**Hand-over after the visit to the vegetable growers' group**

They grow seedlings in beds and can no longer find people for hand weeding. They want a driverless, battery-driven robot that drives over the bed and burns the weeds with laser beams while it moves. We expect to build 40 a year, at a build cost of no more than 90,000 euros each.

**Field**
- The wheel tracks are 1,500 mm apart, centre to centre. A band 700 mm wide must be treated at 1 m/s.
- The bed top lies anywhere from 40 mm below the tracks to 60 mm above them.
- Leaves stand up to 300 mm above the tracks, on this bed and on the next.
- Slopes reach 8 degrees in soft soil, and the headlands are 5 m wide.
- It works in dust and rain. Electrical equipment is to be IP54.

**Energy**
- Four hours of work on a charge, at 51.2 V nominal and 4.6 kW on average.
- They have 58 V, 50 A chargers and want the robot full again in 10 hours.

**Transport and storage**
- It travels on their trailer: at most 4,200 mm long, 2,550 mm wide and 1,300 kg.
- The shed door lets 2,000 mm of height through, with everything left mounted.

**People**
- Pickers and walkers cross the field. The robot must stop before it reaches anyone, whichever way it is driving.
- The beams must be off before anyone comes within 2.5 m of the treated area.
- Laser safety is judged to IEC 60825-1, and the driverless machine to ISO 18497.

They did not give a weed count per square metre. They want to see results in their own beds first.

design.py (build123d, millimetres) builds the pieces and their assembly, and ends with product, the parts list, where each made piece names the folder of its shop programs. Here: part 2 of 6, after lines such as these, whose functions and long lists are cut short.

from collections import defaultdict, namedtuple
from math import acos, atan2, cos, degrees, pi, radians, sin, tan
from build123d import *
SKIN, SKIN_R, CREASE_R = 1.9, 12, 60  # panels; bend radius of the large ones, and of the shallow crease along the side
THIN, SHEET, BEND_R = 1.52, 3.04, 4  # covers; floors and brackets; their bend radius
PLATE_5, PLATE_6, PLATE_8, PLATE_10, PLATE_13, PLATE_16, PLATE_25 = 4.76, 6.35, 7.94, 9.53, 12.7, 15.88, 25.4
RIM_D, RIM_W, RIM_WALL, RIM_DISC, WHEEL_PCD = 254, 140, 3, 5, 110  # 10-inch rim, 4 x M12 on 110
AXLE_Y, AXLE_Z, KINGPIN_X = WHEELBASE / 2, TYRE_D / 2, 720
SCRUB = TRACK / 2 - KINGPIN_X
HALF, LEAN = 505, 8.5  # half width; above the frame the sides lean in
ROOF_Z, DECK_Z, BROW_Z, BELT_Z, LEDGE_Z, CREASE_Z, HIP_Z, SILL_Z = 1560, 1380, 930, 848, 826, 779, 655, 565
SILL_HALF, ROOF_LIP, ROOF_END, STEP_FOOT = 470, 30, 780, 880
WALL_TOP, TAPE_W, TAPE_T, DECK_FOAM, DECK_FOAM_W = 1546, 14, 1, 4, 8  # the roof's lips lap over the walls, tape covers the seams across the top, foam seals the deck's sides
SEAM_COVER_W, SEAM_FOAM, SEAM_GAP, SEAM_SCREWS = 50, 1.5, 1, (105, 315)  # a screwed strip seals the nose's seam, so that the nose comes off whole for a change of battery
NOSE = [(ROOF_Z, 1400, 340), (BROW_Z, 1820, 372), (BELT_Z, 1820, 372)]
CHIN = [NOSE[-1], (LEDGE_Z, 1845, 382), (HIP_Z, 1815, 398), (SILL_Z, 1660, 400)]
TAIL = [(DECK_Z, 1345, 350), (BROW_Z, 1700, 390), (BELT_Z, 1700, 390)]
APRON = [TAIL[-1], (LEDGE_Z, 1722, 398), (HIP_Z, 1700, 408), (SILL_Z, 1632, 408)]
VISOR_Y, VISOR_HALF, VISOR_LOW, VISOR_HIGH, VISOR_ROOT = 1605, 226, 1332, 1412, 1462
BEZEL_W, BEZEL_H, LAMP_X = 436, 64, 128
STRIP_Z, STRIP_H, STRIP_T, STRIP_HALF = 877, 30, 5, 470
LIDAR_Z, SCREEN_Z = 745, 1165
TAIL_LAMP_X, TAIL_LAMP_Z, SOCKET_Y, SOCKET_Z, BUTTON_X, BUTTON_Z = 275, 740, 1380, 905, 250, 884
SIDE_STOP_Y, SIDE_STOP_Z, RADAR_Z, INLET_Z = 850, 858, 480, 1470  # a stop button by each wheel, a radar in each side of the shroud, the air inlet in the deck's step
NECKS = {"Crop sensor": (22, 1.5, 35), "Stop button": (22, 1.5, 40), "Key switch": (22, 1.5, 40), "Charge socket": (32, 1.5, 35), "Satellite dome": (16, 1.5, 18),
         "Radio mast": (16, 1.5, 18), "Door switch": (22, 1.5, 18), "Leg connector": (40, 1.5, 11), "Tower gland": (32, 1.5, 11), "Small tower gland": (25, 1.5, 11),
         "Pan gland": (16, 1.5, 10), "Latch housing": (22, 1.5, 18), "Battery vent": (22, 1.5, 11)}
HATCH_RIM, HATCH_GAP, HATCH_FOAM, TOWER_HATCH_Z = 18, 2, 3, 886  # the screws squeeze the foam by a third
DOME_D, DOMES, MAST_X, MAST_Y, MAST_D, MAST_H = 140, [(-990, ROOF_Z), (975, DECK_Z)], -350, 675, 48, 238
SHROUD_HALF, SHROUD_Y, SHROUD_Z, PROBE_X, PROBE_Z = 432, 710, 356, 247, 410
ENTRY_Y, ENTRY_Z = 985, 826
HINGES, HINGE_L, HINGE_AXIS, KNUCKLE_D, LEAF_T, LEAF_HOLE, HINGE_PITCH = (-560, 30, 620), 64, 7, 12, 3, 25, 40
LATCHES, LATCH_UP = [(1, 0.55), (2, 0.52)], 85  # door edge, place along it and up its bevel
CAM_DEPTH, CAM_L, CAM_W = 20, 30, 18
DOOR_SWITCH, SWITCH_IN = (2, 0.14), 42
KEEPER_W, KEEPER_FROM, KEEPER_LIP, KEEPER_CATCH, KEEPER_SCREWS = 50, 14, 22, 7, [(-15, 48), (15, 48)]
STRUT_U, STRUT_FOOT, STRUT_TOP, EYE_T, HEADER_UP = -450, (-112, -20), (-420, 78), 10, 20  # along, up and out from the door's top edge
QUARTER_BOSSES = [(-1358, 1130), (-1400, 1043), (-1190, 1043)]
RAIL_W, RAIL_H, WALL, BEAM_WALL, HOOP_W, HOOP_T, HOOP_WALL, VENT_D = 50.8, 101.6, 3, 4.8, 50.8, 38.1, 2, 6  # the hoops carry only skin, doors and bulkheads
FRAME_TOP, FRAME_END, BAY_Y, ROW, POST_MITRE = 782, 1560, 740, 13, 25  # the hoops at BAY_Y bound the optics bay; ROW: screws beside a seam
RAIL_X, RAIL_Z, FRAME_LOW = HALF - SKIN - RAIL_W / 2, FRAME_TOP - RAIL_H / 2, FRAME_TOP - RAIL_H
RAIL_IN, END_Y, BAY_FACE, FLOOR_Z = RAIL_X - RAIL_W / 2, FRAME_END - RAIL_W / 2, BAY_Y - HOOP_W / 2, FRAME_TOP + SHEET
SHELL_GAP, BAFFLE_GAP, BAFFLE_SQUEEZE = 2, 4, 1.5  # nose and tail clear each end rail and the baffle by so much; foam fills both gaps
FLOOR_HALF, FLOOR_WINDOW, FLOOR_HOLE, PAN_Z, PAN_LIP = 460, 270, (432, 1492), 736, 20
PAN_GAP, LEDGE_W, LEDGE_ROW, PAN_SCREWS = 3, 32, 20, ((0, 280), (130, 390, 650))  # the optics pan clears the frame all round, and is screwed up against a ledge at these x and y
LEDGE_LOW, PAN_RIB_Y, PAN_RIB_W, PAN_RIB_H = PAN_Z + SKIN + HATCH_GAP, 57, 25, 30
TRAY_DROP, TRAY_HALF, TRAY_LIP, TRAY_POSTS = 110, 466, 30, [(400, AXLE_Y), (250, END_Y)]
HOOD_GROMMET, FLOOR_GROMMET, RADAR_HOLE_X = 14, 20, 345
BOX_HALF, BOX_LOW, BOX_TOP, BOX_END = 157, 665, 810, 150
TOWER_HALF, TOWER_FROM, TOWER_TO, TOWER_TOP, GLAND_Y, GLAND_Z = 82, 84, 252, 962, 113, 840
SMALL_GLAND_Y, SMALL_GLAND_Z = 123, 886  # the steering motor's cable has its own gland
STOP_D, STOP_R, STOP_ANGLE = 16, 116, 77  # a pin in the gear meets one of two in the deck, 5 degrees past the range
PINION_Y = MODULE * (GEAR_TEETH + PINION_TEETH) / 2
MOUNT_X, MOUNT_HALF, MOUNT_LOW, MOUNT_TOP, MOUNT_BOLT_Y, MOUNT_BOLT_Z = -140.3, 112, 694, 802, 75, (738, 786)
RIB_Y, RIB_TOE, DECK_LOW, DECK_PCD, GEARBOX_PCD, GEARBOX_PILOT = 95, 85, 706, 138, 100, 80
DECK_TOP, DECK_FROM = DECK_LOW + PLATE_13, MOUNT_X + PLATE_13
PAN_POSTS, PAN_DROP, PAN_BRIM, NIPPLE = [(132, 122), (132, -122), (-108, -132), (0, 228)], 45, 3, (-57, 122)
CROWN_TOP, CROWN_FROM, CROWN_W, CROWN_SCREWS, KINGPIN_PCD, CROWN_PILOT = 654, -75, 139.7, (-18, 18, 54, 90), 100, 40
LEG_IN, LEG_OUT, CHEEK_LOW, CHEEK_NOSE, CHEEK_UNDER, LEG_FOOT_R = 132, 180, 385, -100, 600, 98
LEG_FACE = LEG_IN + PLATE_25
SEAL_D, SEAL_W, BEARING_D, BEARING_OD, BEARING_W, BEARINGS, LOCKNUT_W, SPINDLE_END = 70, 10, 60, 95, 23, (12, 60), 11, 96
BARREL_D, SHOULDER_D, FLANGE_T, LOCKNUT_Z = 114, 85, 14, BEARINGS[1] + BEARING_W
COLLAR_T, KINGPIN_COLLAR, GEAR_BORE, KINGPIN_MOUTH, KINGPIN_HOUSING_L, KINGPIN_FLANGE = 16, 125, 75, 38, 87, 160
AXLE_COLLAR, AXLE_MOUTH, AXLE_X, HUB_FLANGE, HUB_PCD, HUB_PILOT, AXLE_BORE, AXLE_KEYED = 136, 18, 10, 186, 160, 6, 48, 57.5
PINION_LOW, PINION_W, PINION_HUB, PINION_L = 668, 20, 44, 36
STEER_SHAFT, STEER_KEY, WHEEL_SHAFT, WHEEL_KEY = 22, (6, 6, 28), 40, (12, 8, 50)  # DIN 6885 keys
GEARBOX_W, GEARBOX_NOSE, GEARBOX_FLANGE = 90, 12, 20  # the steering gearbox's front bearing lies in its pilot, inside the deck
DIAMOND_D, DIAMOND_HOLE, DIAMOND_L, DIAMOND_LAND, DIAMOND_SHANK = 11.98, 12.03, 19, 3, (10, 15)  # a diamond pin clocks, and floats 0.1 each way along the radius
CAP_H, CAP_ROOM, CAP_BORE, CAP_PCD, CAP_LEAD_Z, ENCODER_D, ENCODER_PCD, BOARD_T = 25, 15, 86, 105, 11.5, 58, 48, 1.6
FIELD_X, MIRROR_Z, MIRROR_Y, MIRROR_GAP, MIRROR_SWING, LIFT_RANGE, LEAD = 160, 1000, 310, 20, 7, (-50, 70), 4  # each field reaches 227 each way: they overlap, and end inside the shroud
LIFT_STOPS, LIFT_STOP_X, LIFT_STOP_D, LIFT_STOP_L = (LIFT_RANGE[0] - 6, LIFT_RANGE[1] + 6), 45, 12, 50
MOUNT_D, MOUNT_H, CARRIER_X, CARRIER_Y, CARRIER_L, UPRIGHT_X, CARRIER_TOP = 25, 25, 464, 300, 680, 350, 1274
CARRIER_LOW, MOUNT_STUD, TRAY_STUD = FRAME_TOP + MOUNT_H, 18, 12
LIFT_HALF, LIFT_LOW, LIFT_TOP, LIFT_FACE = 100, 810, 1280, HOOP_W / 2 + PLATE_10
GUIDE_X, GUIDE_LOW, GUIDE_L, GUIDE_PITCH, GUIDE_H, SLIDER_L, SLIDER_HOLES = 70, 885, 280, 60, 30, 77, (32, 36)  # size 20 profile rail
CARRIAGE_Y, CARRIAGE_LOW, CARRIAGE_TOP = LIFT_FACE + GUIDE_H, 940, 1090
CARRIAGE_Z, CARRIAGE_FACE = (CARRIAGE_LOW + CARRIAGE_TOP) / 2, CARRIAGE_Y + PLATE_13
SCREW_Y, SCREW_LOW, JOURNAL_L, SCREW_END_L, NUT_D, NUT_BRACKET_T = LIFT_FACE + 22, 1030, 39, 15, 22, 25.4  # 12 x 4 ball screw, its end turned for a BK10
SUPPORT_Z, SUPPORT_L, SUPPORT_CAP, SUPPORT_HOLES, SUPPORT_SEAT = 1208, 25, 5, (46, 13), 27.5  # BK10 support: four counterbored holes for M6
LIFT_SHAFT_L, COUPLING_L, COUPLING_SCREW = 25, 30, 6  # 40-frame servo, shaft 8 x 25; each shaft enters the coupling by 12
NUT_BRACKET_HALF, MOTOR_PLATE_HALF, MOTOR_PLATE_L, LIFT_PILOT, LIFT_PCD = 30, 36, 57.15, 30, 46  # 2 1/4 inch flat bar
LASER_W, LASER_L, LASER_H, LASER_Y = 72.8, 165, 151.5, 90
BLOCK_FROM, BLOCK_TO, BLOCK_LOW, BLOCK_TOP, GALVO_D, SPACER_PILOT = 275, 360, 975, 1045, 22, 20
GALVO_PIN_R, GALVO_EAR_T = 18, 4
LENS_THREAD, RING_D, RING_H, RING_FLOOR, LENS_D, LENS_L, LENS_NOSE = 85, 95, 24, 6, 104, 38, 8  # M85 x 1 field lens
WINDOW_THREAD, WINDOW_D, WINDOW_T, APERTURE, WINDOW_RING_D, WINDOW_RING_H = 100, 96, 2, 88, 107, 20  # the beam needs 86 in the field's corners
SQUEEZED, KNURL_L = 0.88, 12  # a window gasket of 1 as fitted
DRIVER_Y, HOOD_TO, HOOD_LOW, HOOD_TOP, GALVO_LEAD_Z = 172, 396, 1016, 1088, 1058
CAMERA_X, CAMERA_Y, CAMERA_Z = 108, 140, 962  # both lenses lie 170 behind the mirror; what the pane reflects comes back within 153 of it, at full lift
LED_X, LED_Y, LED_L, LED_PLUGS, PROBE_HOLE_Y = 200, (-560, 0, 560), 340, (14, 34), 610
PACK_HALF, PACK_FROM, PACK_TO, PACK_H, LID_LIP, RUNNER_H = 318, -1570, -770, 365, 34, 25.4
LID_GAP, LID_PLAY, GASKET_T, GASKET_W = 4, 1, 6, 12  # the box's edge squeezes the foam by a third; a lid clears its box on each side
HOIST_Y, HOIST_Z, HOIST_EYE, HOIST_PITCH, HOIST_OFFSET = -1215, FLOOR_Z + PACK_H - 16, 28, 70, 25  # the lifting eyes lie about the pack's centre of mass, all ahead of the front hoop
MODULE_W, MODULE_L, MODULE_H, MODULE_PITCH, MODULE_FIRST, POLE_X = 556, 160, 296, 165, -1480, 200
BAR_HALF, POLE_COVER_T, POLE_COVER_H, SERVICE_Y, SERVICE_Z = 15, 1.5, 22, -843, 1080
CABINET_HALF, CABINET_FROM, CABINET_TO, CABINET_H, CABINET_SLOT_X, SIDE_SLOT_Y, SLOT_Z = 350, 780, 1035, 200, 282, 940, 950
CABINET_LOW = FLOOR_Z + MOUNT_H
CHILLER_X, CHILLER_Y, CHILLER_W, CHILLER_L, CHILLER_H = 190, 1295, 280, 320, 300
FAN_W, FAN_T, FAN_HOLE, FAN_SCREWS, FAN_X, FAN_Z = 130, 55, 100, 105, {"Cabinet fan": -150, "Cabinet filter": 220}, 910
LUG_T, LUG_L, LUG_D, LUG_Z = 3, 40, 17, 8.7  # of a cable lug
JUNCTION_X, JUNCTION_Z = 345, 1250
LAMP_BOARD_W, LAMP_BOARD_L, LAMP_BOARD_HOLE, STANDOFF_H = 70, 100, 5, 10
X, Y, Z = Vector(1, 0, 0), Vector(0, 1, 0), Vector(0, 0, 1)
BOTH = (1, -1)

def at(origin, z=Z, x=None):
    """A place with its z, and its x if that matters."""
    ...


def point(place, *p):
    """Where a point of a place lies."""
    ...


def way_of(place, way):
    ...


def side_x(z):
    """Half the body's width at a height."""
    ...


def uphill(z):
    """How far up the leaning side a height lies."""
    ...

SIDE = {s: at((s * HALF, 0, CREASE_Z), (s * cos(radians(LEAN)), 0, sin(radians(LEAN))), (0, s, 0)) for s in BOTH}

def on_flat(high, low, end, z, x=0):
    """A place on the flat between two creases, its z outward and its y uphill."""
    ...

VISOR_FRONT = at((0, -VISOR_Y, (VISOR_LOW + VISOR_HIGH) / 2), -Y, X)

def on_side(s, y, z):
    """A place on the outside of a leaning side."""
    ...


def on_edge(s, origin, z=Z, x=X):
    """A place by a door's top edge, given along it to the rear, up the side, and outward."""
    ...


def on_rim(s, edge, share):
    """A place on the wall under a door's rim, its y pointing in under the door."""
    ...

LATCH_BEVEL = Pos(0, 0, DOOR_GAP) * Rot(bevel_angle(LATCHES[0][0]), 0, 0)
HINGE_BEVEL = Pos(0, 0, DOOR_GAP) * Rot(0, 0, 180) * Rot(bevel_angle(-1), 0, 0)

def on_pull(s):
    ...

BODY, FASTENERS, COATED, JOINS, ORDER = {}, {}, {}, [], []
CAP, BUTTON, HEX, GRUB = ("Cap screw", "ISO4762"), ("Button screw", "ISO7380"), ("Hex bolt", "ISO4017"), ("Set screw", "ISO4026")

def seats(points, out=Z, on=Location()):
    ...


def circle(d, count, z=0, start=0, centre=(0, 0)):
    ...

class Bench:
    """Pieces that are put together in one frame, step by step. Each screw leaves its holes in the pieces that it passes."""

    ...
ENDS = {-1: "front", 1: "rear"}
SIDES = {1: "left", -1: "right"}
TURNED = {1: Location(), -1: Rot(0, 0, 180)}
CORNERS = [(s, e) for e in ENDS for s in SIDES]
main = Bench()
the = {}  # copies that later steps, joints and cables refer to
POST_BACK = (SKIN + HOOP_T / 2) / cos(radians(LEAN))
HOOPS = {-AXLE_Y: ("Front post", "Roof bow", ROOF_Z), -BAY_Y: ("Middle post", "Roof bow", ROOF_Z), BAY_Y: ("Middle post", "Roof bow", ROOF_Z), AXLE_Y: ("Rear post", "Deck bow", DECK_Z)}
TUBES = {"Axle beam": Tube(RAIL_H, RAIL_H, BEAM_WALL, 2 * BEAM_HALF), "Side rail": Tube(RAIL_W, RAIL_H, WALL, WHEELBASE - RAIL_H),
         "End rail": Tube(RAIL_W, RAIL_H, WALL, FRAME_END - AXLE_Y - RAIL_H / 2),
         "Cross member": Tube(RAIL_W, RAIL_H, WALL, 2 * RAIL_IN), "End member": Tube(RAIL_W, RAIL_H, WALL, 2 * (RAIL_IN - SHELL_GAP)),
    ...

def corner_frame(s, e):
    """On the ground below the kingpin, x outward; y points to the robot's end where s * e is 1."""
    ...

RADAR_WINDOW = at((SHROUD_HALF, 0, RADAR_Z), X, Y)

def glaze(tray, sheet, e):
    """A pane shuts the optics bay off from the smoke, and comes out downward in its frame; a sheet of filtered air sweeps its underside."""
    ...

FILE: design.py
def fit_floors():
    for e, name in ENDS.items():
        floor = the["floor", e] = main.put(f"{name.capitalize()} floor", TURNED[e] * Pos(0, 0, FRAME_TOP), [Z * 5, Y * e * 1000])
        for y, tube in ((BAY_Y, "cross"), (AXLE_Y, "beam"), (END_Y, "end")):
            main.screw(BUTTON, 6, 16, seats([(s * 375, e * y, FLOOR_Z) for s in SIDES]), floor, the[tube, e], rivet=None if tube == "beam" else SHEET)  # the beams are tapped
        main.coated(floor)
        main.grommet("Floor grommet", Pos(-FLOOR_HOLE[0], e * FLOOR_HOLE[1], FLOOR_Z), floor, FLOOR_GROMMET, SHEET)
    tray = main.aside("optics pan")
    sheet = tray.put("Optics pan", Pos(0, 0, PAN_Z))
    for e in ENDS:
        tray.put("Pan rib", TURNED[e] * at((0, PAN_RIB_Y, PAN_Z), Z, Y), -Z, 60, weld=sheet)  # TIG stitches
    for y in LED_Y:
        for s in SIDES:
            the["led", s, y] = tray.put("Fill lamp", Pos(s * LED_X, y, PAN_Z) * TURNED[s], -Z, 100)
            tray.screw(BUTTON, 4, 10, seats([(s * LED_X + k * (LED_L / 2 - 50), y, PAN_Z + SKIN) for k in BOTH]), sheet, the["led", s, y])
            for x in LED_PLUGS:
                tray.hole(sheet, at((s * (LED_X + LED_L / 2 - x), y, PAN_Z + SKIN)), 14, SKIN)
    for x, e in ((PROBE_X, -1), (PROBE_X, 1), (RADAR_HOLE_X, -1)):  # the sensors' leads enter the bay sealed
        for s in SIDES:
            tray.through_panel("Pan gland", at((s * x, e * PROBE_HOLE_Y, PAN_Z), -Z), sheet, SKIN, 16, "Pan nut")
    for e in ENDS:
        glaze(tray, sheet, e)
    foam = tray.put("Bay gasket", Pos(0, 0, PAN_Z + SKIN), Z, 30, glue=sheet)
    main.fit(tray, -Z, 300)
    along_end, along_side = (sorted({k * v for v in row for k in BOTH}) for row in PAN_SCREWS)
    for ledge, row in (("side ledge", [(RAIL_IN - LEDGE_ROW, y, PAN_Z) for y in along_side]), ("end ledge", [(x, BAY_FACE - LEDGE_ROW, PAN_Z) for x in along_end])):
        for k in BOTH:
            main.screw(BUTTON, 6, 16, seats(row, -Z, TURNED[k]), sheet, foam, the[ledge, k], rivet=SKIN + HATCH_GAP)
    shroud = main.aside("shroud")
    walls = [shroud.put("Shroud side", TURNED[s], X * s, 200) for s in SIDES]
    ends = {e: shroud.put("Shroud end", TURNED[e], Y * e, 200, weld=walls) for e in ENDS}  # TIG stitches on the laps
    for s, wall in zip(SIDES, walls):
        the["radar", s] = shroud.behind_window("Side radar", TURNED[s] * RADAR_WINDOW * Pos(0, 0, SKIN - SHEET), SHEET, wall)
    main.fit(shroud, -Z, 340)
    for s, wall in zip(SIDES, walls):
        main.screw(BUTTON, 6, 16, seats([(s * RAIL_X, y, FRAME_LOW - SHEET) for y in (-640, 0, 640)], -Z), wall, the["rail", s], rivet=SHEET)
    for e in ENDS:
        main.screw(BUTTON, 6, 16, seats([(x, e * BAY_Y, FRAME_LOW - SHEET) for x in (-280, 280)], -Z), ends[e], the["cross", e], rivet=SHEET)
    for e, name in ENDS.items():
        place = TURNED[e] * at((0, FRAME_END, 0), Y, -X)
        baffle = main.put("Air baffle", place, Y * e, 100)
        main.screw(BUTTON, 6, 16, seats([(x, RAIL_Z, SKIN) for x in (-330, 0, 330)], on=place), baffle, the["end", e], rivet=SKIN)
        main.put("Baffle seal", place * Pos(0, 0, SKIN), Y * e, 30, glue=baffle)
        posts = [(s * x, e * y) for x, y in TRAY_POSTS for s in SIDES]
        for x, y in posts:
            if abs(y) == AXLE_Y:
                main.hole(the["beam", e], at((x, y, FRAME_LOW), -Z), 6, TRAY_STUD, "tap")
            else:
                main.rivet_nuts(the["end", e], 6, [at((x, y, FRAME_LOW), -Z)])
        spacers = main.each("Tray spacer", [at((x, y, FRAME_LOW), -Z) for x, y in posts], 30)
        under = main.put(f"{name.capitalize()} undertray", TURNED[e] * Pos(0, 0, FRAME_LOW - TRAY_DROP), -Z, 300)
        main.put(f"{name.capitalize()} sill seal", TURNED[e] * Pos(0, 0, FRAME_LOW - TRAY_DROP - SKIN), -Z, 30, glue=under)
        for (x, y), spacer in zip(posts, spacers):
            main.screw(BUTTON, 6, 12, [at((x, y, FRAME_LOW - TRAY_DROP - SKIN), -Z)], under, spacer)
        main.screw(BUTTON, 5, 12, seats([(x, e * (SHROUD_Y + SKIN), FRAME_LOW - TRAY_DROP - 20) for x in (-360, 0, 360)], Y * e), under, ends[e], nut=SKIN + SHEET)
        for s in SIDES:
            the["probe", s, e] = main.through_panel("Crop sensor", at((s * PROBE_X, e * SHROUD_Y, PROBE_Z), Y * e, X * e), ends[e], SHEET, 22, "Panel nut M22")


# ---------------------------------------------------------------- the four corners
def cartridge(bench, housing, spindle, fixed, turning):
    """Presses two tapered rollers and a seal into a housing whose mouth lies at the bench's zero, and nuts the spindle into them."""
    shell = bench.put(housing, body=fixed)
    cones = []
    for z, way in ((BEARINGS[0], -Z), (LOCKNUT_Z, Z)):
        place = at((0, 0, z), -way)
        cones.append(bench.lay("Bearing cone", place, turning))
        bench.step([bench.lay("Bearing cup", place, fixed, press=shell), cones[-1]], way, 120)
    bench.put("Lip seal", Location(), -Z, 40, fixed, press=shell)
    bench.fit(spindle, -Z, 160)
    JOINS.extend([cone, spindle.steps[0]["put"][0], "press"] for cone in cones)
    bench.put("Locknut", Pos(0, 0, LOCKNUT_Z), Z, 60, turning)
    return shell


def build_corner(s, e):
    name, hand = f"{ENDS[e]} {SIDES[s]}", s * e
    leg_body, wheel_body = name + " leg", name + " wheel"
    corner = main.aside(name, corner_frame(s, e))
    facing = TURNED[hand]
    deck = corner.put("Steering deck", Pos(0, 0, DECK_LOW + PLATE_13 / 2) * Rot(0 if hand > 0 else 180, 0, 0))
    flange = corner.put("Steering flange", at((MOUNT_X, 0, 0), X, Y), -X, 60, weld=deck)
    for k in BOTH:
        corner.put("Steering rib", at((0, k * RIB_Y + PLATE_8 / 2, 0), -Y, X), Z, 150, weld=[deck, flange])

    corner.pins(STOP_D, 30, seats([(STOP_R * cos(radians(STOP_ANGLE)), k * STOP_R * sin(radians(STOP_ANGLE)), DECK_TOP - 30) for k in BOTH], -Z), deck)
    nipple = Pos(NIPPLE[0], hand * NIPPLE[1], DECK_TOP)  # over the gear's teeth; a grease gun reaches it through the tower's hatch
    corner.hole(deck, nipple, 6, PLATE_13, "tap")
    corner.each("Grease nipple", [nipple], 20)

    pivot = corner.aside(name + " kingpin bearing", Pos(0, 0, CROWN_TOP + KINGPIN_MOUTH))
    pin = pivot.aside(name + " kingpin", Pos(0, 0, -KINGPIN_MOUTH), leg_body)
    kingpin = pin.put("Kingpin")
    # Seat and pilot centre gear and crown; a diamond pin, which enters first, clocks each. The six screws' clamp carries 1000 N m, and the pins back it up.
    toe, heel = Pos(KINGPIN_PCD / 2, 0, COLLAR_T), at((-KINGPIN_PCD / 2, 0, 0), -Z)
    for seat in (toe, heel):
        pin.hole(kingpin, seat, DIAMOND_SHANK[0] - 0.03, COLLAR_T, "ream")
    pin.each("Diamond pin", [toe, heel], 30, press=kingpin)
    gear = pin.put("Steering gear", Pos(0, 0, COLLAR_T) * Rot(0, 0, 30), Z, 160, press=kingpin)
    pin.hole(gear, toe * Pos(0, 0, PLATE_16), DIAMOND_HOLE, PLATE_16, "ream")
    pin.pins(STOP_D, 30, [at((-STOP_R, 0, COLLAR_T + 30))], gear)
    pin.put("Magnet", Pos(0, 0, KINGPIN_MOUTH + SPINDLE_END - 1), Z, 20, glue=kingpin)  # magnetised across its diameter
    housing = cartridge(pivot, "Kingpin housing", pin, "frame", leg_body)
    corner.fit(pivot, -Z, 200)
    corner.screw(CAP, 10, 25, seats(circle(DECK_PCD, 6, DECK_TOP)), deck, housing)
    sensor = corner.aside(name + " encoder", Pos(0, 0, CROWN_TOP + KINGPIN_MOUTH + KINGPIN_HOUSING_L) * facing)
    cap = sensor.put("Encoder cap")
    sensor.hole(cap, at((0, BARREL_D / 2, CAP_LEAD_Z), Y), 6, 20)
    sensor.put("Cable bush", at((0, BARREL_D / 2 - 1, CAP_LEAD_Z), Y), Y, 20, press=cap)
    board = sensor.put("Encoder board", at((0, 0, CAP_ROOM), -Z, X), -Z, 60)
    sensor.screw(BUTTON, 3, 6, seats(circle(ENCODER_PCD, 3, CAP_ROOM - BOARD_T, 270), -Z), board, cap)
    corner.fit(sensor, Z, 200)
    corner.screw(BUTTON, 4, 35, seats(circle(CAP_PCD, 4, CROWN_TOP + KINGPIN_MOUTH + KINGPIN_HOUSING_L + CAP_H, 45)), cap, housing)
    posts = [(x, hand * y) for x, y in PAN_POSTS]
    for x, y in posts:
        corner.hole(deck, at((x, y, DECK_LOW), -Z), 5, 8, "tap")
    spacers = corner.each("Pan spacer", [at((x, y, DECK_LOW), -Z) for x, y in posts], 30)
    bottom, floor, over = corner.aside(name + " gear pan"), DECK_LOW - PAN_DROP, Rot(0 if hand > 0 else 180, 0, 0)
    guard = bottom.put("Gear pan", Pos(0, 0, floor - THIN / 2) * over)
    bottom.put("Pan gasket", Pos(0, 0, floor + GASKET_T / 2) * over, Z, 20, glue=guard)
    bottom.put("Collar wiper", Pos(0, 0, floor), Z, 20, glue=guard)
    corner.fit(bottom, -Z, 100)
    for (x, y), spacer in zip(posts, spacers):
        corner.screw(BUTTON, 5, 10, [at((x, y, floor - THIN), -Z)], guard, spacer)

    leg = corner.aside(leg_body, body=leg_body)  # the cheeks are laid on the crown and screwed to it, and then all four are fillet welded
    crown = leg.put("Leg crown", Pos(0, 0, CROWN_TOP - PLATE_25))
    plate = leg.put("Leg plate", at((LEG_IN, 0, AXLE_Z), X, Y), X, 100, weld=crown)
    for k in BOTH:
        cheek = leg.put("Leg cheek", at((0, k * (CROWN_W + PLATE_10) / 2 + PLATE_10 / 2, 0), -Y, X), Y * k, 100, weld=[plate, crown])
        leg.screw(CAP, 10, 25, seats([(x, k * (CROWN_W / 2 + PLATE_10), CROWN_TOP - PLATE_25 / 2) for x in CROWN_SCREWS], Y * k), cheek, crown)
    leg.hole(crown, Pos(heel.position + Z * CROWN_TOP), DIAMOND_HOLE, DIAMOND_L, "blind")  # it keeps the pin in, and the tyre's dirt out
    corner.fit(leg, -Z, 100)
    corner.screw(CAP, 10, 55, seats(circle(KINGPIN_PCD, 6, CROWN_TOP - PLATE_25, 30), -Z), crown, kingpin, gear)

    axis = at((0, 0, AXLE_Z), X, Z)
    hub = corner.aside(name + " hub", axis * Pos(0, 0, AXLE_X + AXLE_MOUTH))
    stub = hub.aside(name + " axle", Pos(0, 0, -AXLE_MOUTH), wheel_body)
    axle = stub.put("Axle")
    carrier = cartridge(hub, "Hub housing", stub, leg_body, wheel_body)
    corner.fit(hub, -X, 150)
    drive = corner.aside(name + " drive", axis * Pos(0, 0, LEG_FACE), leg_body)
    reducer, output = drive.lay("Wheel gearbox"), drive.lay("Wheel shaft", body=wheel_body)
    wheel_motor = drive.lay("Wheel motor")
    drive.step([reducer, wheel_motor, output], Z, 100)
    drive.put("Shim", Pos(0, 0, AXLE_X + AXLE_MOUTH + SPINDLE_END - LEG_FACE), -Z, 80, wheel_body)
    drive.put("Wheel key", Pos(0, 0, AXLE_X + AXLE_MOUTH + SPINDLE_END - 4 - WHEEL_KEY[2] - LEG_FACE), X, 20, wheel_body, press=output)
    corner.fit(drive, X, 150)
    corner.screw(CAP, 10, 55, seats(circle(HUB_PCD, 6, LEG_IN - FLANGE_T, 30), -Z, axis), carrier, plate, reducer)
    shaft_end = axis * Pos(0, 0, AXLE_X + AXLE_MOUTH + SPINDLE_END - AXLE_KEYED - PLATE_5)
    washer = corner.put("Shaft washer", shaft_end, -X, 100, wheel_body)
    corner.screw(CAP, 10, 25, seats([(0, 0, 0)], -Z, shaft_end), washer, output)
    corner.put("Hub plug", axis * Pos(0, 0, AXLE_X - RIM_DISC), -X, 30, wheel_body, press=axle)
    rim = corner.lay("Rim", axis * Pos(0, 0, SCRUB), wheel_body)
    tyre = corner.lay("Tyre", at((SCRUB, 0, AXLE_Z), X * s, Z), wheel_body)
    corner.step([rim, tyre], -X, 400)
    corner.screw(HEX, 12, 20, seats(circle(WHEEL_PCD, 4, AXLE_X - RIM_DISC, 45), -Z, axis), rim, axle)

    here = Bench(corner_frame(s, e))
    dowels = seats([(MOUNT_X + 10, k * MOUNT_BOLT_Y, sum(MOUNT_BOLT_Z) / 2) for k in BOTH], X)
    here.pins(10, 20, dowels, the["mount", s, e])
    for dowel in dowels:
        here.hole(flange, dowel, 10.03, 20, "ream")
    main.fit(corner, X * s, 600)
    here.screw(CAP, 12, 25, seats([(DECK_FROM, k * MOUNT_BOLT_Y, z) for k in BOTH for z in MOUNT_BOLT_Z], X), flange, the["mount", s, e])

    gearbox_at = facing * Pos(0, PINION_Y, DECK_TOP)
    steer = here.aside(name + " gearmotor")  # it goes in last, from above, with its pinion: it is changed with only the cover off
    gearbox, shaft = steer.lay("Steering gearbox", gearbox_at), steer.lay("Steering shaft", gearbox_at, name + " pinion")
    motor = steer.lay("Steering motor", gearbox_at)
    steer.step([gearbox, motor, shaft], Z, 200)
    steer.put("Steering key", facing * Pos(0, PINION_Y, PINION_LOW + 2), X * hand, 12, name + " pinion", press=shaft)
    pinion = steer.put("Steering pinion", facing * Pos(0, PINION_Y, PINION_LOW), -Z, 80, name + " pinion")
    steer.screw(GRUB, 6, 8, seats([(STEER_SHAFT / 2 + 2.5 + 8, PINION_Y, PINION_LOW + PINION_W + 7)], X, facing), pinion)
    here.fit(steer, Z, 200)
    here.screw(CAP, 6, 30, seats(circle(GEARBOX_PCD, 4, GEARBOX_FLANGE, 45), Z, gearbox_at), gearbox, deck)
    the["corner", s, e] = dict(name=name, deck=deck, motor=motor, wheel_motor=wheel_motor, gearbox=gearbox, shaft=shaft, pinion=pinion, gear=gear, reducer=reducer, output=output, tyre=tyre)


TOWER_HATCH = at((0, TOWER_FROM, TOWER_HATCH_Z), -Y, X)


def cover_corner(s, e):
    hand, here = s * e, Bench(corner_frame(s, e))
    here.put("Beam gasket", at((MOUNT_X - PLATE_13, 0, 0), -X, -Y), Z, 150, glue=the["mount", s, e])
    cover = here.aside(the["corner", s, e]["name"] + " cover")
    box = cover.put("Steering cover A" if hand > 0 else "Steering cover B")
    hood = cover.put("Tower hood", TURNED[hand], Z, 350, weld=box)  # TIG corner seams, ground flush
    walls = {k: cover.put(piece, at((k * (TOWER_HALF - THIN / 2) - hand * THIN / 2, 0, 0), X * hand, Y * hand), X * k, 100, weld=[box, hood]) for k, piece in ((1, "Tower side"), (-1, "Tower inner side"))}
    for k, gland, y, z, nut in ((1, "Leg connector", GLAND_Y, GLAND_Z, "Tower nut"), (-1, "Tower gland", GLAND_Y, GLAND_Z, "Gland nut"),
                                (-1, "Small tower gland", SMALL_GLAND_Y, SMALL_GLAND_Z, "Small gland nut")):
        the[gland, s, e] = cover.through_panel(gland, at((k * TOWER_HALF, hand * y, z), X * k), walls[k], THIN, NECKS[gland][0], nut)
    cover.hatch("Tower", TURNED[hand] * TOWER_HATCH, hood, 40)  # it comes off to plug in the motors' cables, to grease the gears and to release the brake
    here.fit(cover, Z, 350)
    z = DECK_LOW + PLATE_13 / 2
    here.screw(BUTTON, 5, 12, seats([(BOX_HALF, k * 60, z) for k in BOTH], X) + seats([(k * 60, -hand * BOX_HALF, z) for k in BOTH], Y * -hand), box, the["corner", s, e]["deck"])


# ---------------------------------------------------------------- battery, cabinet, chillers, drivers
MODULE_Y = [MODULE_FIRST + k * MODULE_PITCH for k in range(4)]
RUNNER_TOP = FLOOR_Z + SKIN + RUNNER_H
POLE_Z = RUNNER_TOP + MODULE_H + 8
PACK_SLOT = at((CABINET_SLOT_X - 30, PACK_TO, SLOT_Z), Y, X)
SERVICE_WINDOW = at((PACK_HALF, SERVICE_Y, SERVICE_Z), X, Y)
CABINET_SLOTS = {**{f"{name} cable entry": at((s * CABINET_SLOT_X, CABINET_FROM, SLOT_Z), -Y, X) for name, s in (("Power", 1), ("Signal", -1))},
                 **{f"{side.capitalize()} cable entry": at((s * CABINET_HALF, SIDE_SLOT_Y, SLOT_Z), X * s, Y) for s, side in SIDES.items()}}
CABINET_Y = (CABINET_FROM + CABINET_TO) / 2
CABINET_LID_SEATS = [at((s * (CABINET_HALF + LID_PLAY + THIN), CABINET_Y + k * 80, CABINET_LOW + CABINET_H - 16), X * s) for s in SIDES for k in BOTH]


def fit_lid(bench, box, place, path):
    cover = bench.aside(box.lower() + " lid", place)
    lid = cover.put(box + " lid")
    cover.put(box + " gasket", Pos(0, 0, -GASKET_T), -Z, 60, glue=lid)
    bench.fit(cover, path)
    return lid


def fit_battery():
    pack = main.aside("battery")
    box = pack.put("Battery tray", Pos(0, 0, FLOOR_Z))
    runners = {s: pack.put("Battery runner", at((s * (MODULE_W / 2 + 10), PACK_FROM + 8, RUNNER_TOP - RUNNER_H / 2), Y, X), Z, 400, weld=box) for s in SIDES}
    pack.put("Battery front wall", at((0, PACK_FROM, FLOOR_Z), Y, -X), -Y, 100, weld=box)
    back = pack.put("Battery rear wall", at((0, PACK_TO, FLOOR_Z), -Y, X), Y, 100, weld=box)
    feet = {s: pack.put("Battery foot", Pos(0, (PACK_FROM + PACK_TO) / 2, FLOOR_Z) * TURNED[s], X * s, 100, weld=box) for s in SIDES}
    for s in SIDES:
        pack.put("Lifting lug", Pos(s * PACK_HALF, HOIST_Y, HOIST_Z) * TURNED[s], X * s, 100, weld=box)
    pack.coated(*runners.values())
    lid_seats = [at((s * (PACK_HALF + LID_PLAY + SKIN), y, HOIST_Z), X * s) for s in SIDES for y in (MODULE_Y[0], HOIST_Y, PACK_TO - 155)]
    pack.clinch(box, lid_seats, 2 * SKIN + LID_PLAY)
    the["service plug"] = pack.behind_window("Service plug", SERVICE_WINDOW, SKIN, box)  # just inside the left door
    the["disconnect"] = pack.unit("Battery disconnect", at((0, PACK_TO - SKIN, 1050), -Y, Z), back, 12, nut=SHEET + SKIN)
    pack.put("Battery cable entry", PACK_SLOT, Y, 30, snap=back)
    pack.through_panel("Battery vent", at((-PACK_SLOT.position.X, PACK_TO, SLOT_Z), Y), back, SKIN, 22, "Panel nut M22")
    modules = the["modules"] = []
    for y in MODULE_Y:
        modules.append(pack.put("Battery module", Pos(0, y, RUNNER_TOP), Z, 400))
        for s in SIDES:
            pack.screw(CAP, 6, 16, seats([(s * (MODULE_W / 2 + 10), y + k * 50, RUNNER_TOP + SHEET) for k in BOTH]), modules[-1], runners[s], rivet=SHEET)
    for s in SIDES:
        bar = the["bus bar", s] = pack.put("Bus bar", Pos(s * POLE_X, 0, POLE_Z), Z, 100)
        lug = pack.put("Cable lug", Pos(s * POLE_X, MODULE_Y[-1], POLE_Z + SHEET), Z, 100)
        for y, module in zip(MODULE_Y, modules):
            over = [lug] * (y == MODULE_Y[-1])
            pack.screw(CAP, 8, 16, seats([(s * POLE_X, y, POLE_Z + SHEET + LUG_T * len(over))]), *over, bar, module)
        pack.put("Pole cover", Pos(s * POLE_X, 0, POLE_Z), Z, 60, snap=bar)
    lid = fit_lid(pack, "Battery", Pos(0, (PACK_FROM + PACK_TO) / 2, FLOOR_Z + PACK_H + LID_GAP), [Z * 100])
    pack.screw(BUTTON, 5, 10, lid_seats, lid, tapped=False)
    main.fit(pack, [Z * 5, Y * -1000])  # on a hoist with a spreader bar; it comes out the same way, and is opened only on the bench
    for s in SIDES:
        main.screw(CAP, 6, 16, seats([(s * (PACK_HALF + 22), y, FLOOR_Z + SHEET) for y in (-1450, -1200, -900)]), feet[s], the["floor", -1], rivet=SHEET)


def fit_cabinet():
    feet = [(s * (CABINET_HALF - 20), CABINET_Y + k * 105) for s in SIDES for k in BOTH]
    main.rivet_nuts(the["floor", 1], 6, [Pos(x, y, FLOOR_Z) for x, y in feet])
    mounts = main.each("Rubber mount", [Pos(x, y, FLOOR_Z) for x, y in feet], 30)
    cabinet = main.aside("cabinet")
    box = cabinet.put("Cabinet", Pos(0, CABINET_Y, CABINET_LOW))
    cabinet.clinch(box, CABINET_LID_SEATS, 2 * THIN + LID_PLAY)
    for piece, place in CABINET_SLOTS.items():
        cabinet.put(piece, place, way_of(place, Z), 30, snap=box)
    for piece, x in FAN_X.items():
        place = at((x, CABINET_TO, FAN_Z), Y, -X)
        cabinet.hole(box, place, FAN_HOLE, THIN)
        the[piece] = cabinet.put(piece, place, Y, 60)
        cabinet.screw(BUTTON, 4, 8, seats([(i * FAN_SCREWS / 2, k * FAN_SCREWS / 2, -THIN) for i in BOTH for k in BOTH], -Z, place), box, the[piece])
    top = CABINET_LOW + THIN + PLATE_6
    panel = cabinet.aside("control panel")
    plate = panel.put("Mounting plate", Pos(0, CABINET_Y, top - PLATE_6))
    for key, piece, x in (("computer", "Computer", -180), ("relay", "Safety relay", -58), ("supply", "Control supply", 18), ("charge contactor", "Contactor", 93), ("fuses", "Fuse block", 296)):
        the[key] = panel.unit(piece, Pos(x, CABINET_Y, top), plate)
    for rail, x in (("laser", 157), ("drive", 221)):
        the[rail, "contactors"] = [panel.unit("Contactor", Pos(x, CABINET_Y + y, top), plate) for y in (-78, 78)]
        the[rail, "precharge"] = panel.unit("Precharge unit", Pos(x + 3, CABINET_Y, top), plate)
    board_x = -305
    posts = [(board_x + i * (LAMP_BOARD_W / 2 - LAMP_BOARD_HOLE), CABINET_Y + k * (LAMP_BOARD_L / 2 - LAMP_BOARD_HOLE)) for i in BOTH for k in BOTH]
    for x, y in posts:
        panel.hole(plate, at((x, y, top)), 3, 6, "tap")
    spacers = panel.each("Board spacer", [Pos(x, y, top) for x, y in posts], 15)
    the["lamp board"] = panel.put("Lamp board", Pos(board_x, CABINET_Y, top + STANDOFF_H), Z, 100)
    for (x, y), spacer in zip(posts, spacers):
        panel.screw(BUTTON, 3, 6, [at((x, y, top + STANDOFF_H + BOARD_T))], the["lamp board"], spacer)
    cabinet.fit(panel, Z, 250)
    main.fit(cabinet, [Z * 5, Y * 1000])
    for (x, y), mount in zip(feet, mounts):
        main.screw(CAP, 6, 16, [at((x, y, top))], plate, box, mount)
    for s in SIDES:
        the["chiller", s] = main.put("Chiller", Pos(s * CHILLER_X, CHILLER_Y, FLOOR_Z), [Z * 5, Y * 700])
        feet = [(s * CHILLER_X + k * (CHILLER_W / 2 + 10), CHILLER_Y + i * 130, FLOOR_Z + SHEET) for k in BOTH for i in BOTH]
        main.screw(CAP, 6, 16, seats(feet), the["chiller", s], the["floor", 1], rivet=SHEET)


def shut_cabinet():
    """The lid goes in, and comes out for service, under the hoses and through the left rear doorway."""
    lid = fit_lid(main, "Cabinet", Pos(0, CABINET_Y, CABINET_LOW + CABINET_H + LID_GAP), [Z * 45, X * 950])
    main.screw(BUTTON, 5, 10, CABINET_LID_SEATS, lid, tapped=False)


def fit_bulkheads():
    for e, name in ENDS.items():
        wall = main.aside(name + " bulkhead")
        plate = wall.put("Bulkhead", at((0, e * BAY_FACE, 0), Y * -e, X * e))
        on_wall = lambda x, z: at((x, e * (BAY_FACE - PLATE_5), z), Y * -e, X * e)
        for s in SIDES:
            the["wheel driver", s, e] = wall.unit("Motor driver", on_wall(s * 270, 1220), plate)
            the["steering driver", s, e] = wall.unit("Motor driver", on_wall(s * 140, 1220), plate)
        for key, piece, x, z in (("bus", "Bus block", 160, 950), ("laser supply", "Laser supply", 0, 950), ("hub", "Signal hub", -160, 935)):
            the[key, e] = wall.unit(piece, on_wall(x, z), plate)
        behind = lambda x, z, across: at((x, e * BAY_FACE, z), Y * e, across)  # the junctions lie just inside the end doorways
        the["junction", e] = wall.unit("End junction", behind(JUNCTION_X, JUNCTION_Z, X * -e), plate)
        the["safety", e] = wall.unit("Safety junction", behind(-JUNCTION_X, JUNCTION_Z, X * -e), plate)
        piece = "Stop receiver" if e > 0 else "Tilt switch"
        the[piece] = wall.unit(piece, behind(0, JUNCTION_Z + 25, Z * e), plate)
        main.fit(wall, [Y * -e * 200, X * 1200])
        for s in SIDES:
            main.screw(CAP, 6, 20, seats([(s * (side_x(z) - POST_BACK), e * (BAY_FACE - PLATE_5), z) for z in (890, 1110, 1335)], Y * -e), plate, the["post", s, e * BAY_Y], rivet=PLATE_5)


# ---------------------------------------------------------------- laser heads
BEAM_X, LASER_FRONT = -MIRROR_GAP / 2, LASER_Y + LASER_L
FIRST_MIRROR = at((BEAM_X, MIRROR_Y, MIRROR_Z), Z, (1, -1, 0))
SECOND_MIRROR = at((-BEAM_X, MIRROR_Y, MIRROR_Z), Y, (-1, 0, -1))
GALVO_SEATS = [FIRST_MIRROR * Pos(0, 0, BLOCK_TOP - MIRROR_Z), SECOND_MIRROR * Pos(0, 0, BLOCK_TO - MIRROR_Y)]
LENS_SEAT = at((-BEAM_X, MIRROR_Y, BLOCK_LOW), -Z, X)
CHEEK_X = LASER_W / 2 + PLATE_10
SUPPORT_SCREWS = [(i * SUPPORT_HOLES[0] / 2, LIFT_FACE + SUPPORT_SEAT - SCREW_Y, (SUPPORT_L + k * SUPPORT_HOLES[1]) / 2) for i in BOTH for k in BOTH]


def head_frame(s, e):
    return Pos(s * FIELD_X + e * BEAM_X, 0) * TURNED[e]


def build_scanner(cradle, name):
    scanner = cradle.aside(name + " scanner")
    housing = scanner.put("Scanner block")
    galvos = []
    for place, mirror, which, side in zip(GALVO_SEATS, ("First mirror", "Second mirror"), (" first mirror", " second mirror"), (-1, 1)):
        scanner.pins(3, 10, [place * Pos(GALVO_PIN_R, 0, GALVO_EAR_T)], housing, blind=True)  # clocks the mirror; the camera trims what is left
        galvo = scanner.aside(name + which, place)
        galvos.append((galvo.lay("Galvanometer"), galvo.lay("Galvanometer shaft", body=name + which)))
        galvo.step(list(galvos[-1]), Z, 80)
        galvo.put(mirror, Location(), -Z, 20, name + which, glue=galvos[-1][1])
        scanner.fit(galvo, way_of(place, Z), 80)
        scanner.screw(GRUB, 5, 12, [at(point(place, 0, 0, -14) + X * side * (GALVO_D / 2 + 12), X * side)], housing)
    holder = scanner.put("Lens ring", LENS_SEAT, -Z, 40)
    scanner.screw(CAP, 4, 12, seats([(i * 18, k * 28, RING_FLOOR) for i in BOTH for k in BOTH], on=LENS_SEAT), holder, housing)
    lens = scanner.put("Field lens", LENS_SEAT * Pos(0, 0, RING_H), -Z, 40)
    nose = RING_H + LENS_L + LENS_NOSE
    for piece, z in (("Window gasket", nose), ("Protective window", nose + SQUEEZED), ("Window gasket", nose + SQUEEZED + WINDOW_T)):
        scanner.put(piece, LENS_SEAT * Pos(0, 0, z), -Z, 20)
    ring_seat = LENS_SEAT * Pos(0, 0, RING_H + LENS_L)
    retainer = scanner.put("Window ring", ring_seat, -Z, 40)
    for x, y, z in circle(WINDOW_RING_D, 4, WINDOW_RING_H - 4.5):
        scanner.hole(retainer, ring_seat * at((x, y, z), (x, y, 0)), 4, 10)
    cradle.fit(scanner, Y, 150)
    return housing, lens, galvos

def build_head(carrier, s, e, sill, top):
    name = f"{ENDS[e]} {SIDES[s]} head"
    head, turning = carrier.aside(name, head_frame(s, e)), name + " screw"
    plate = head.put("Lift plate", at((0, LIFT_FACE, 0), -Y, X))
    sliders = {}
    for k in BOTH:
        guide = head.put("Guide rail", at((k * GUIDE_X, LIFT_FACE, GUIDE_LOW), Z, X), Y, 60)
        head.screw(CAP, 5, 16, seats([(k * GUIDE_X, LIFT_FACE + 9, GUIDE_LOW + 20 + n * GUIDE_PITCH) for n in range(5)], Y), guide, plate)
        sliders[k] = head.put("Guide block", at((k * GUIDE_X, LIFT_FACE, CARRIAGE_Z), Z, X), Z, 320, name)
    ends = (CARRIAGE_LOW + LIFT_STOPS[0] - LIFT_STOP_D / 2, CARRIAGE_TOP + LIFT_STOPS[1] + LIFT_STOP_D / 2)
    pins = head.pins(LIFT_STOP_D, LIFT_STOP_L, seats([(k * LIFT_STOP_X, LIFT_FACE - PLATE_10 + LIFT_STOP_L, z) for z in ends for k in BOTH], Y), plate)

    cradle = head.aside(name + " cradle", body=name)
    carriage = cradle.put("Carriage", at((0, CARRIAGE_FACE, 0), -Y, X))
    cheeks = {}
    for k in BOTH:
        x = k * (CHEEK_X - PLATE_10 / 2)
        cheeks[k] = cradle.put("Cradle cheek", at((x - PLATE_10 / 2, 0, 0), X, Y), Y, 60)
        cradle.screw(CAP, 5, 25, seats([(x, CARRIAGE_Y, z) for z in (CARRIAGE_LOW + 10, CARRIAGE_Z, CARRIAGE_TOP - 10)], -Y), carriage, cheeks[k])
    source = cradle.aside(name + " laser")
    laser = source.put("Laser", Pos(0, LASER_Y, CARRIAGE_LOW))
    beam = at((BEAM_X, LASER_FRONT, MIRROR_Z), Y, X)
    spacer = source.put("Beam spacer", beam, Y, 30)
    source.screw(CAP, 4, 12, seats(circle(38, 3, 6, 90), on=beam), spacer, laser)
    cradle.fit(source, Z, 200)
    housing, lens, galvos = build_scanner(cradle, name)
    for seat, side in zip(GALVO_SEATS, (-1, 1)):  # a key reaches each galvanometer's set screw
        clamp = point(seat, 0, 0, -14)
        cradle.hole(cheeks[side], at((side * CHEEK_X, clamp.Y, clamp.Z), X * side), 6, PLATE_10)
    hood = cradle.put("Scanner hood", Pos(0, 0, HOOD_TOP), Z, 130)
    cradle.grommet("Small grommet", at((-CHEEK_X - SKIN, MIRROR_Y, GALVO_LEAD_Z), -X), hood, HOOD_GROMMET, SKIN)
    for k in BOTH:
        cradle.screw(BUTTON, 5, 16, seats([(k * CHEEK_X, LASER_Y + y, z) for y in (20, LASER_L - 20) for z in (965, 1065)], X * k), cheeks[k], laser)
        cradle.screw(BUTTON, 5, 20, seats([(k * (CHEEK_X + SKIN), y, z) for y, z in ((BLOCK_FROM + 8, HOOD_LOW + 12), (BLOCK_TO - 12, HOOD_LOW + 12))], X * k), hood, cheeks[k], housing)
    head.fit(cradle, Y, 100)
    for k in BOTH:
        head.screw(CAP, 5, 18, seats([(k * GUIDE_X + i * SLIDER_HOLES[0] / 2, CARRIAGE_FACE, CARRIAGE_Z + n * SLIDER_HOLES[1] / 2) for i in BOTH for n in BOTH], Y), carriage, sliders[k])
    driver = head.unit("Scanner driver", at((-CHEEK_X, DRIVER_Y, CARRIAGE_Z), -X, -Y), cheeks[-1], 10)
    eye = head.aside(name + " camera", body=name)
    bracket = eye.put("Camera bracket", Pos(CHEEK_X, CAMERA_Y, CAMERA_Z))
    camera = eye.put("Camera", Pos(CAMERA_X, CAMERA_Y, CAMERA_Z + SHEET), Z, 120)
    eye.screw(CAP, 3, 8, seats([(CAMERA_X + k * 8, CAMERA_Y + k * 15, CAMERA_Z) for k in BOTH], -Z), bracket, camera)
    head.fit(eye, X, 100)
    head.screw(BUTTON, 4, 10, seats([(CHEEK_X + SHEET, CAMERA_Y + k * 14, CARRIAGE_Z) for k in BOTH], X), bracket, cheeks[1])

    on_screw = lambda z: Pos(0, SCREW_Y, z)
    nut_z = CARRIAGE_TOP + NUT_BRACKET_T
    arm = head.put("Nut bracket", on_screw(CARRIAGE_TOP), Z, 250, name)
    head.screw(CAP, 5, 35, seats([(k * 23, CARRIAGE_Y + PLATE_13 / 2, nut_z) for k in BOTH]), arm, carriage)
    nut, spindle = head.lay("Ball nut", on_screw(nut_z), name), head.lay("Ball screw", on_screw(SUPPORT_Z), turning)
    head.step([nut, spindle], Z, 300)
    head.screw(CAP, 4, 16, seats([(i * 14, SCREW_Y + k * 8, nut_z + 8) for i in BOTH for k in BOTH]), nut, arm)
    support = head.lay("Screw support", on_screw(SUPPORT_Z))
    head.step([support, head.lay("Support sleeve", on_screw(SUPPORT_Z), turning)], Z, 120)
    head.screw(CAP, 6, 40, seats(SUPPORT_SCREWS, Y, on_screw(SUPPORT_Z)), support, plate)
    head.put("Screw locknut", on_screw(SUPPORT_Z + SUPPORT_L + SUPPORT_CAP), Z, 80, turning)
    coupling = head.put("Coupling", on_screw(LIFT_TOP - COUPLING_L), Z, 80, turning)
    shelf = head.put("Motor plate", on_screw(LIFT_TOP), Z, 60)
    head.screw(CAP, 5, 25, seats([(k * 28, LIFT_FACE - PLATE_10 / 2, LIFT_TOP + PLATE_13) for k in BOTH]), shelf, plate)
    motor, rotor = head.lay("Lift motor", on_screw(LIFT_TOP + PLATE_13)), head.lay("Lift rotor", on_screw(LIFT_TOP + PLATE_13), turning)
    head.step([motor, rotor], Z, 80)
    head.screw(CAP, 4, 16, seats(circle(LIFT_PCD, 2, LIFT_TOP + PLATE_13 + 6, 45, (0, SCREW_Y))), motor, shelf)
    head.screw(GRUB, 5, 8, seats([(0, SCREW_Y + 12, LIFT_TOP - z) for z in (COUPLING_L - COUPLING_SCREW, COUPLING_SCREW)], Y), coupling)
    carrier.fit(head, Y * e, 300)
    for z, tube in ((CARRIER_LOW + HOOP_T / 2, sill), (CARRIER_TOP - HOOP_T / 2, top)):
        carrier.screw(CAP, 6, 25, seats([(k * 52, LIFT_FACE, z) for k in BOTH], Y, head_frame(s, e)), plate, tube, rivet=PLATE_10)
    the["head", s, e] = dict(name=name, pins=pins[::2], carriage=carriage, nut=nut, spindle=spindle, motor=motor, rotor=rotor, galvos=galvos, lens=lens, driver=driver, laser=laser, camera=camera)


def fit_optics():
    feet = [(s * CARRIER_X, e * CARRIER_Y) for s, e in CORNERS]
    for (s, e), (x, y) in zip(CORNERS, feet):
        main.rivet_nuts(the["rail", s], 6, [Pos(x, y, FRAME_TOP)])
    mounts = main.each("Carrier mount", [Pos(x, y, FRAME_TOP) for x, y in feet], 30)
    carrier, z = main.aside("optics carrier"), CARRIER_LOW + HOOP_T / 2
    bars = {s: carrier.put("Carrier bar", at((s * CARRIER_X, -CARRIER_L / 2, z), Y, X)) for s in SIDES}
    sill = carrier.put("Carrier sill", at((-TUBES["Carrier sill"].length / 2, 0, z), X, Y), weld=list(bars.values()))
    uprights = [carrier.put("Carrier upright", Pos(s * UPRIGHT_X, 0, CARRIER_LOW + HOOP_T), weld=sill) for s in SIDES]
    carrier.hole(uprights[0], at((UPRIGHT_X - HOOP_T / 2, 0, CARRIER_LOW + 100), -X), VENT_D, WALL)  # vents the closed tube for welding
    top = carrier.put("Carrier head", at((-TUBES["Carrier head"].length / 2, 0, CARRIER_TOP - HOOP_T / 2), X, Y), weld=uprights)
    carrier.coated(sill, top)
    for s, e in CORNERS:
        build_head(carrier, s, e, sill, top)
    main.fit(carrier, [Z * 2, X * 1200])
    for (s, e), (x, y), mount in zip(CORNERS, feet, mounts):
        main.hole(bars[s], at((x, y, CARRIER_LOW + HOOP_T)), 13, WALL)  # the screw passes the upper wall and clamps the lower one
        main.screw(CAP, 6, 10, [at((x, y, CARRIER_LOW + WALL))], bars[s], mount, sunk=HOOP_T)


# ---------------------------------------------------------------- panels, doors, guards
POST_SCREWS = {-AXLE_Y: (900, 1150, 1300, 1450), -BAY_Y: (825, 1040, 1280, 1445), BAY_Y: (825, 1040, 1280, 1445), AXLE_Y: (885, 1080, 1260)}
NOSE_FLAT, CHIN_FLAT, TAIL_FLAT, APRON_FLAT = (lambda z, x=0, rings=rings, e=e: on_flat(*rings, e, z, x) for rings, e in ((NOSE[:2], -1), (CHIN[1:3], -1), (TAIL[:2], 1), (APRON[1:3], 1)))
VISOR_UNITS = [("Head lamp", VISOR_FRONT * Pos(-LAMP_X, 0)), ("Head lamp", VISOR_FRONT * Pos(LAMP_X, 0)), ("Stereo camera", VISOR_FRONT)]
TAIL_LAMPS = [APRON_FLAT(TAIL_LAMP_Z, s * TAIL_LAMP_X) for s in SIDES]
INLET = on_flat((ROOF_Z, ROOF_END, 0), (DECK_Z, STEP_FOOT, 0), 1, INLET_Z)
BOW_X = 240


def entry(s, e):
    return on_side(s, e * ENTRY_Y, ENTRY_Z) * TURNED[s * e]


def screw_to_hoop(panel, y, row):
    for s in SIDES:
        main.screw(BUTTON, 6, 16, [on_side(s, y + row, z) for z in POST_SCREWS[y]], panel, the["post", s, y], rivet=SKIN)


def screw_to_bow(panel, y, *rows):
    main.screw(BUTTON, 6, 16, seats([(s * BOW_X, y + row, HOOPS[y][2]) for s in SIDES for row in rows]), panel, the["bow", y], rivet=SKIN)


def fit_panels():
    for s, side in SIDES.items():
        panel = main.aside(side + " wall")
        wall = the["wall", s] = panel.put(f"{side.capitalize()} wall")
        for latch in LATCHES:
            the["keeper", s, latch] = panel.put("Latch keeper", on_rim(s, *latch), way_of(SIDE[s], Z), 60)
            panel.screw(BUTTON, 5, 12, seats([(x, y, SHEET) for x, y in KEEPER_SCREWS], on=on_rim(s, *latch)), the["keeper", s, latch], wall, nut=SHEET + SKIN)
        the["door switch", s] = panel.through_panel("Door switch", on_rim(s, *DOOR_SWITCH) * Pos(0, SWITCH_IN), wall, SKIN, 22, "Panel nut M22")
        for e in ENDS:
            the["stop", s, e] = panel.through_panel("Stop button", on_side(s, e * SIDE_STOP_Y, SIDE_STOP_Z), wall, SKIN, 22, "Panel nut M22")
            panel.put("Leg cable entry", entry(s, e), way_of(SIDE[s], Z), 30, snap=wall)
        panel.put("Deck seal", SIDE[s] * Pos(0, 0, -SKIN - DECK_FOAM_W / 2) * Rot(0, 0 if s > 0 else 180, 0), way_of(SIDE[s], -Z), 20, glue=wall)
        main.fit(panel, [X * s * 42, Z * 1100])
        main.screw(BUTTON, 6, 16, seats([(s * HALF, y, RAIL_Z) for y in (-850, -400, 400, 850)], X * s), wall, the["rail", s], rivet=SKIN)
        for y in HOOPS:
            main.screw(BUTTON, 6, 16, [on_side(s, y - ROW * int(y / AXLE_Y), z) for z in POST_SCREWS[y]], wall, the["post", s, y], rivet=SKIN)

    nose = main.aside("nose")
    hoods, chins = the.setdefault("hoods", {-1: nose.put("Nose")}), {}
    chins[-1] = nose.put("Chin", Location(), -Z, 300, weld=hoods[-1])  # TIG seam, ground flush
    visor = nose.put("Visor", Location(), way_of(NOSE_FLAT(VISOR_LOW), Z), 100, weld=hoods[-1])
    bezel = nose.put("Lamp bezel", VISOR_FRONT, -Y, 50)
    the["visor"] = [nose.behind_window(piece, place, 2 * SKIN, bezel, visor) for piece, place in VISOR_UNITS]
    the["lidar"] = nose.behind_window("Lidar", CHIN_FLAT(LIDAR_Z), SKIN, chins[-1])
    nose.put("Light strip", Pos(0, -NOSE[2][1], STRIP_Z), -Y, 150, glue=hoods[-1])
    for s, side in SIDES.items():
        quarter = nose.aside(side + " quarter panel", SIDE[s])
        shell = quarter.put(f"{side.capitalize()} quarter panel")
        bosses = [quarter.put("Panel boss", Pos(s * y, uphill(z)), -Z, 50, weld=shell) for y, z in QUARTER_BOSSES]
        nose.fit(quarter, way_of(SIDE[s], Z), 60)
        for (y, z), boss in zip(QUARTER_BOSSES, bosses):
            nose.screw(BUTTON, 6, 12, [on_side(s, y, z) * at((0, 0, -SKIN), -Z)], hoods[-1], boss)

    tail = main.aside("tail")
    hoods[1] = tail.put("Tail")
    chins[1] = tail.put("Apron", Location(), -Z, 300, weld=hoods[1])
    the["screen"], = tail.hatch("Tail", TAIL_FLAT(SCREEN_Z), hoods[1], 100, "Screen")  # it opens on the chillers' fillers and condensers
    the["tail lamps"] = [tail.behind_window("Tail lamp", place, SKIN, chins[1]) for place in TAIL_LAMPS]
    for piece, x in (("Stop button", BUTTON_X), ("Key switch", -BUTTON_X)):
        the[piece] = tail.through_panel(piece, on_flat(*TAIL[1:], 1, BUTTON_Z, x), hoods[1], SKIN, 22, "Panel nut M22")
    the["socket"] = tail.through_panel("Charge socket", on_side(1, SOCKET_Y, SOCKET_Z), hoods[1], SKIN, 32, "Gland nut")
    for e, bench in ((-1, nose), (1, tail)):
        middle = e * (FRAME_END - TUBES["End rail"].length / 2)
        foams = {s: main.put("Rail seal", at((s * (HALF - SKIN - SHELL_GAP), middle, RAIL_Z), X * s, Y * e), X * s, 20, glue=the["rail", s, e]) for s in SIDES}
        main.fit(bench, Y * e, 900)
        screw_to_hoop(hoods[e], e * AXLE_Y, e * ROW)
        for s in SIDES:
            main.screw(BUTTON, 6, 16, seats([(s * HALF, e * y, RAIL_Z) for y in (1370, 1510)], X * s), chins[e], foams[s], the["rail", s, e], rivet=SKIN + SHELL_GAP)
    screw_to_bow(hoods[1], AXLE_Y, ROW)


def fit_antenna(bench, piece, backing, place, panel):
    """A bonded plate spreads a knock on the antenna over the skin."""
    bench.hole(bench.put(backing, place * Pos(0, 0, -SKIN - SHEET), -Z, 60, glue=panel), place, 16.5, SKIN + SHEET)
    return bench.through_panel(piece, place, panel, SKIN + SHEET, 16, "Antenna nut")


def fit_roof():
    for piece, (y, z), rows in (("Roof", DOMES[0], {-BAY_Y: [ROW, -ROW], BAY_Y: [-ROW]}), ("Rear deck", DOMES[1], {BAY_Y: [ROW], AXLE_Y: [-ROW]})):
        top = main.aside(piece.lower())
        panel = top.put(piece)
        the["dome", piece] = fit_antenna(top, "Satellite dome", "Dome plate", Pos(0, y, z), panel)
        if piece == "Roof":
            the["mast"] = fit_antenna(top, "Radio mast", "Mast plate", Pos(MAST_X, MAST_Y, z), panel)
        else:
            the["inlet"] = top.behind_window("Air inlet", INLET, SKIN, panel)
        main.fit(top, [Z * 300] if piece == "Roof" else [Z * 10, Y * 30, Z * 300])  # the inlet's fans go in under the bow
        the[piece] = panel
        for y, row in rows.items():
            screw_to_bow(panel, y, *row)
    seam = main.aside("seam cover", Pos(0, -AXLE_Y, ROOF_Z + SEAM_GAP))
    cover = seam.put("Seam cover")
    foam = seam.put("Seam gasket", Pos(0, 0, -SEAM_FOAM), -Z, 20, glue=cover)
    main.fit(seam, [Z * 5, Y * -60, Z * 100])
    for panel, row in ((the["hoods"][-1], -ROW), (the["Roof"], ROW)):
        where = seats([(s * x, row - AXLE_Y, ROOF_Z + SEAM_GAP + SHEET) for s in SIDES for x in SEAM_SCREWS])
        main.screw(BUTTON, 6, 20, where, cover, foam, panel, the["bow", -AXLE_Y], rivet=SHEET + SEAM_GAP + SKIN)
    for tape, y, panels in (("Roof seam tape", BAY_Y, [the["Roof"], the["Rear deck"]]), ("Deck seam tape", AXLE_Y, [the["Rear deck"], the["hoods"][1]])):
        main.put(tape, Pos(0, y, HOOPS[y][2]), Z, 20, glue=panels)


def hang_door(s):
    side, out = SIDES[s], way_of(SIDE[s], Z)
    body = side + " door"
    seal = main.put(f"{side.capitalize()} door seal", SIDE[s], out, 30, glue=[the["wall", s], *the["hoods"].values()])  # cut at the two seams, but drawn in one
    door = main.aside(body, body=body)
    shell = door.put(f"{side.capitalize()} door", SIDE[s])
    lug = door.put("Door lug", on_edge(s, (STRUT_U - EYE_T / 2, *STRUT_TOP)), -out, 150, weld=shell)
    door.put("Door tag", on_rim(s, *DOOR_SWITCH) * LATCH_BEVEL * at((0, SWITCH_IN, -SKIN), -Z), -out, 150, glue=shell)  # passive: the switch reads it by radio
    door.behind_window("Door pull", on_pull(s), SKIN, shell)
    cams = []
    for n, latch in enumerate(LATCHES, 1):
        place, turning = on_rim(s, *latch) * LATCH_BEVEL * Pos(0, LATCH_UP), f"{side} latch {n}"
        door.hole(shell, place, 22.5, SKIN)
        housing, spindle = door.lay("Latch housing", place), door.lay("Latch spindle", place, turning)
        door.step([housing, spindle], way_of(place, Z), 80)
        door.each("Panel nut M22", [place * at((0, 0, -SKIN), -Z)], 60)
        cam = door.put("Latch cam", place * Pos(0, 0, -CAM_DEPTH - PLATE_5), way_of(place, -Z), 20, turning)
        door.screw(BUTTON, 5, 12, [place * at((0, 0, -CAM_DEPTH - PLATE_5), -Z)], cam, spindle)
        cams.append(dict(name=turning, place=place, housing=housing, spindle=spindle, cam=cam, keeper=the["keeper", s, latch]))
    leaves = []
    for u in HINGES:
        place = on_edge(s, (u, 0, 0), Z, X * s)
        leaves.append((door.lay("Hinge wall leaf", place, "frame"), place))
        leaf = door.lay("Hinge door leaf", place)
        door.step([leaves[-1][0], leaf], way_of(place * HINGE_BEVEL, Z), 40)
        door.screw(BUTTON, 5, 12, seats([(k * HINGE_PITCH / 2, LEAF_HOLE - 3, LEAF_T) for k in BOTH], on=place * HINGE_BEVEL), leaf, shell, nut=LEAF_T + SKIN)
    foot, top = Vector(STRUT_U, *STRUT_FOOT), Vector(STRUT_U, *STRUT_TOP)
    place = on_edge(s, foot, top - foot, X)
    tube, piston = door.lay("Gas strut tube", place, side + " strut"), door.lay("Gas strut rod", place, side + " strut rod")
    door.step([tube, piston], way_of(place, X), 40)
    for bench, pivot, holder, t in ((door, top, lug, SHEET), (main, foot, the["strut lug", s], PLATE_6)):
        seat = on_edge(s, pivot - X * EYE_T / 2, X, Y)
        bench.hole(holder, seat, 8.4, t)
        clear = [-out * 120, Z * 600] if bench is main else []  # these two come through the open roof
        for piece, place, travel in (("Strut pin", seat, 40), ("Lock nut M8", seat * at((0, 0, -t), -Z), 25)):
            bench.put(piece, place, [way_of(place, Z) * travel, *clear], body=BODY[holder])
        if bench is door:
            up = way_of(on_edge(s, (0, 0, 0)), Y * s)
            main.fit(door, [up * -16, out * 45, up * 42, out * 300])  # the cams slide in under their keepers
    for leaf, place in leaves:
        main.screw(BUTTON, 5, 16, seats([(k * HINGE_PITCH / 2, LEAF_HOLE + 4, LEAF_T) for k in BOTH], on=place), leaf, the["wall", s], the["header", s], rivet=LEAF_T + SKIN)
    the["door", s] = dict(shell=shell, seal=seal, cams=cams, tube=tube, piston=piston, foot=on_edge(s, foot), top=on_edge(s, top), slide=way_of(on_edge(s, foot, top - foot, X), Z))
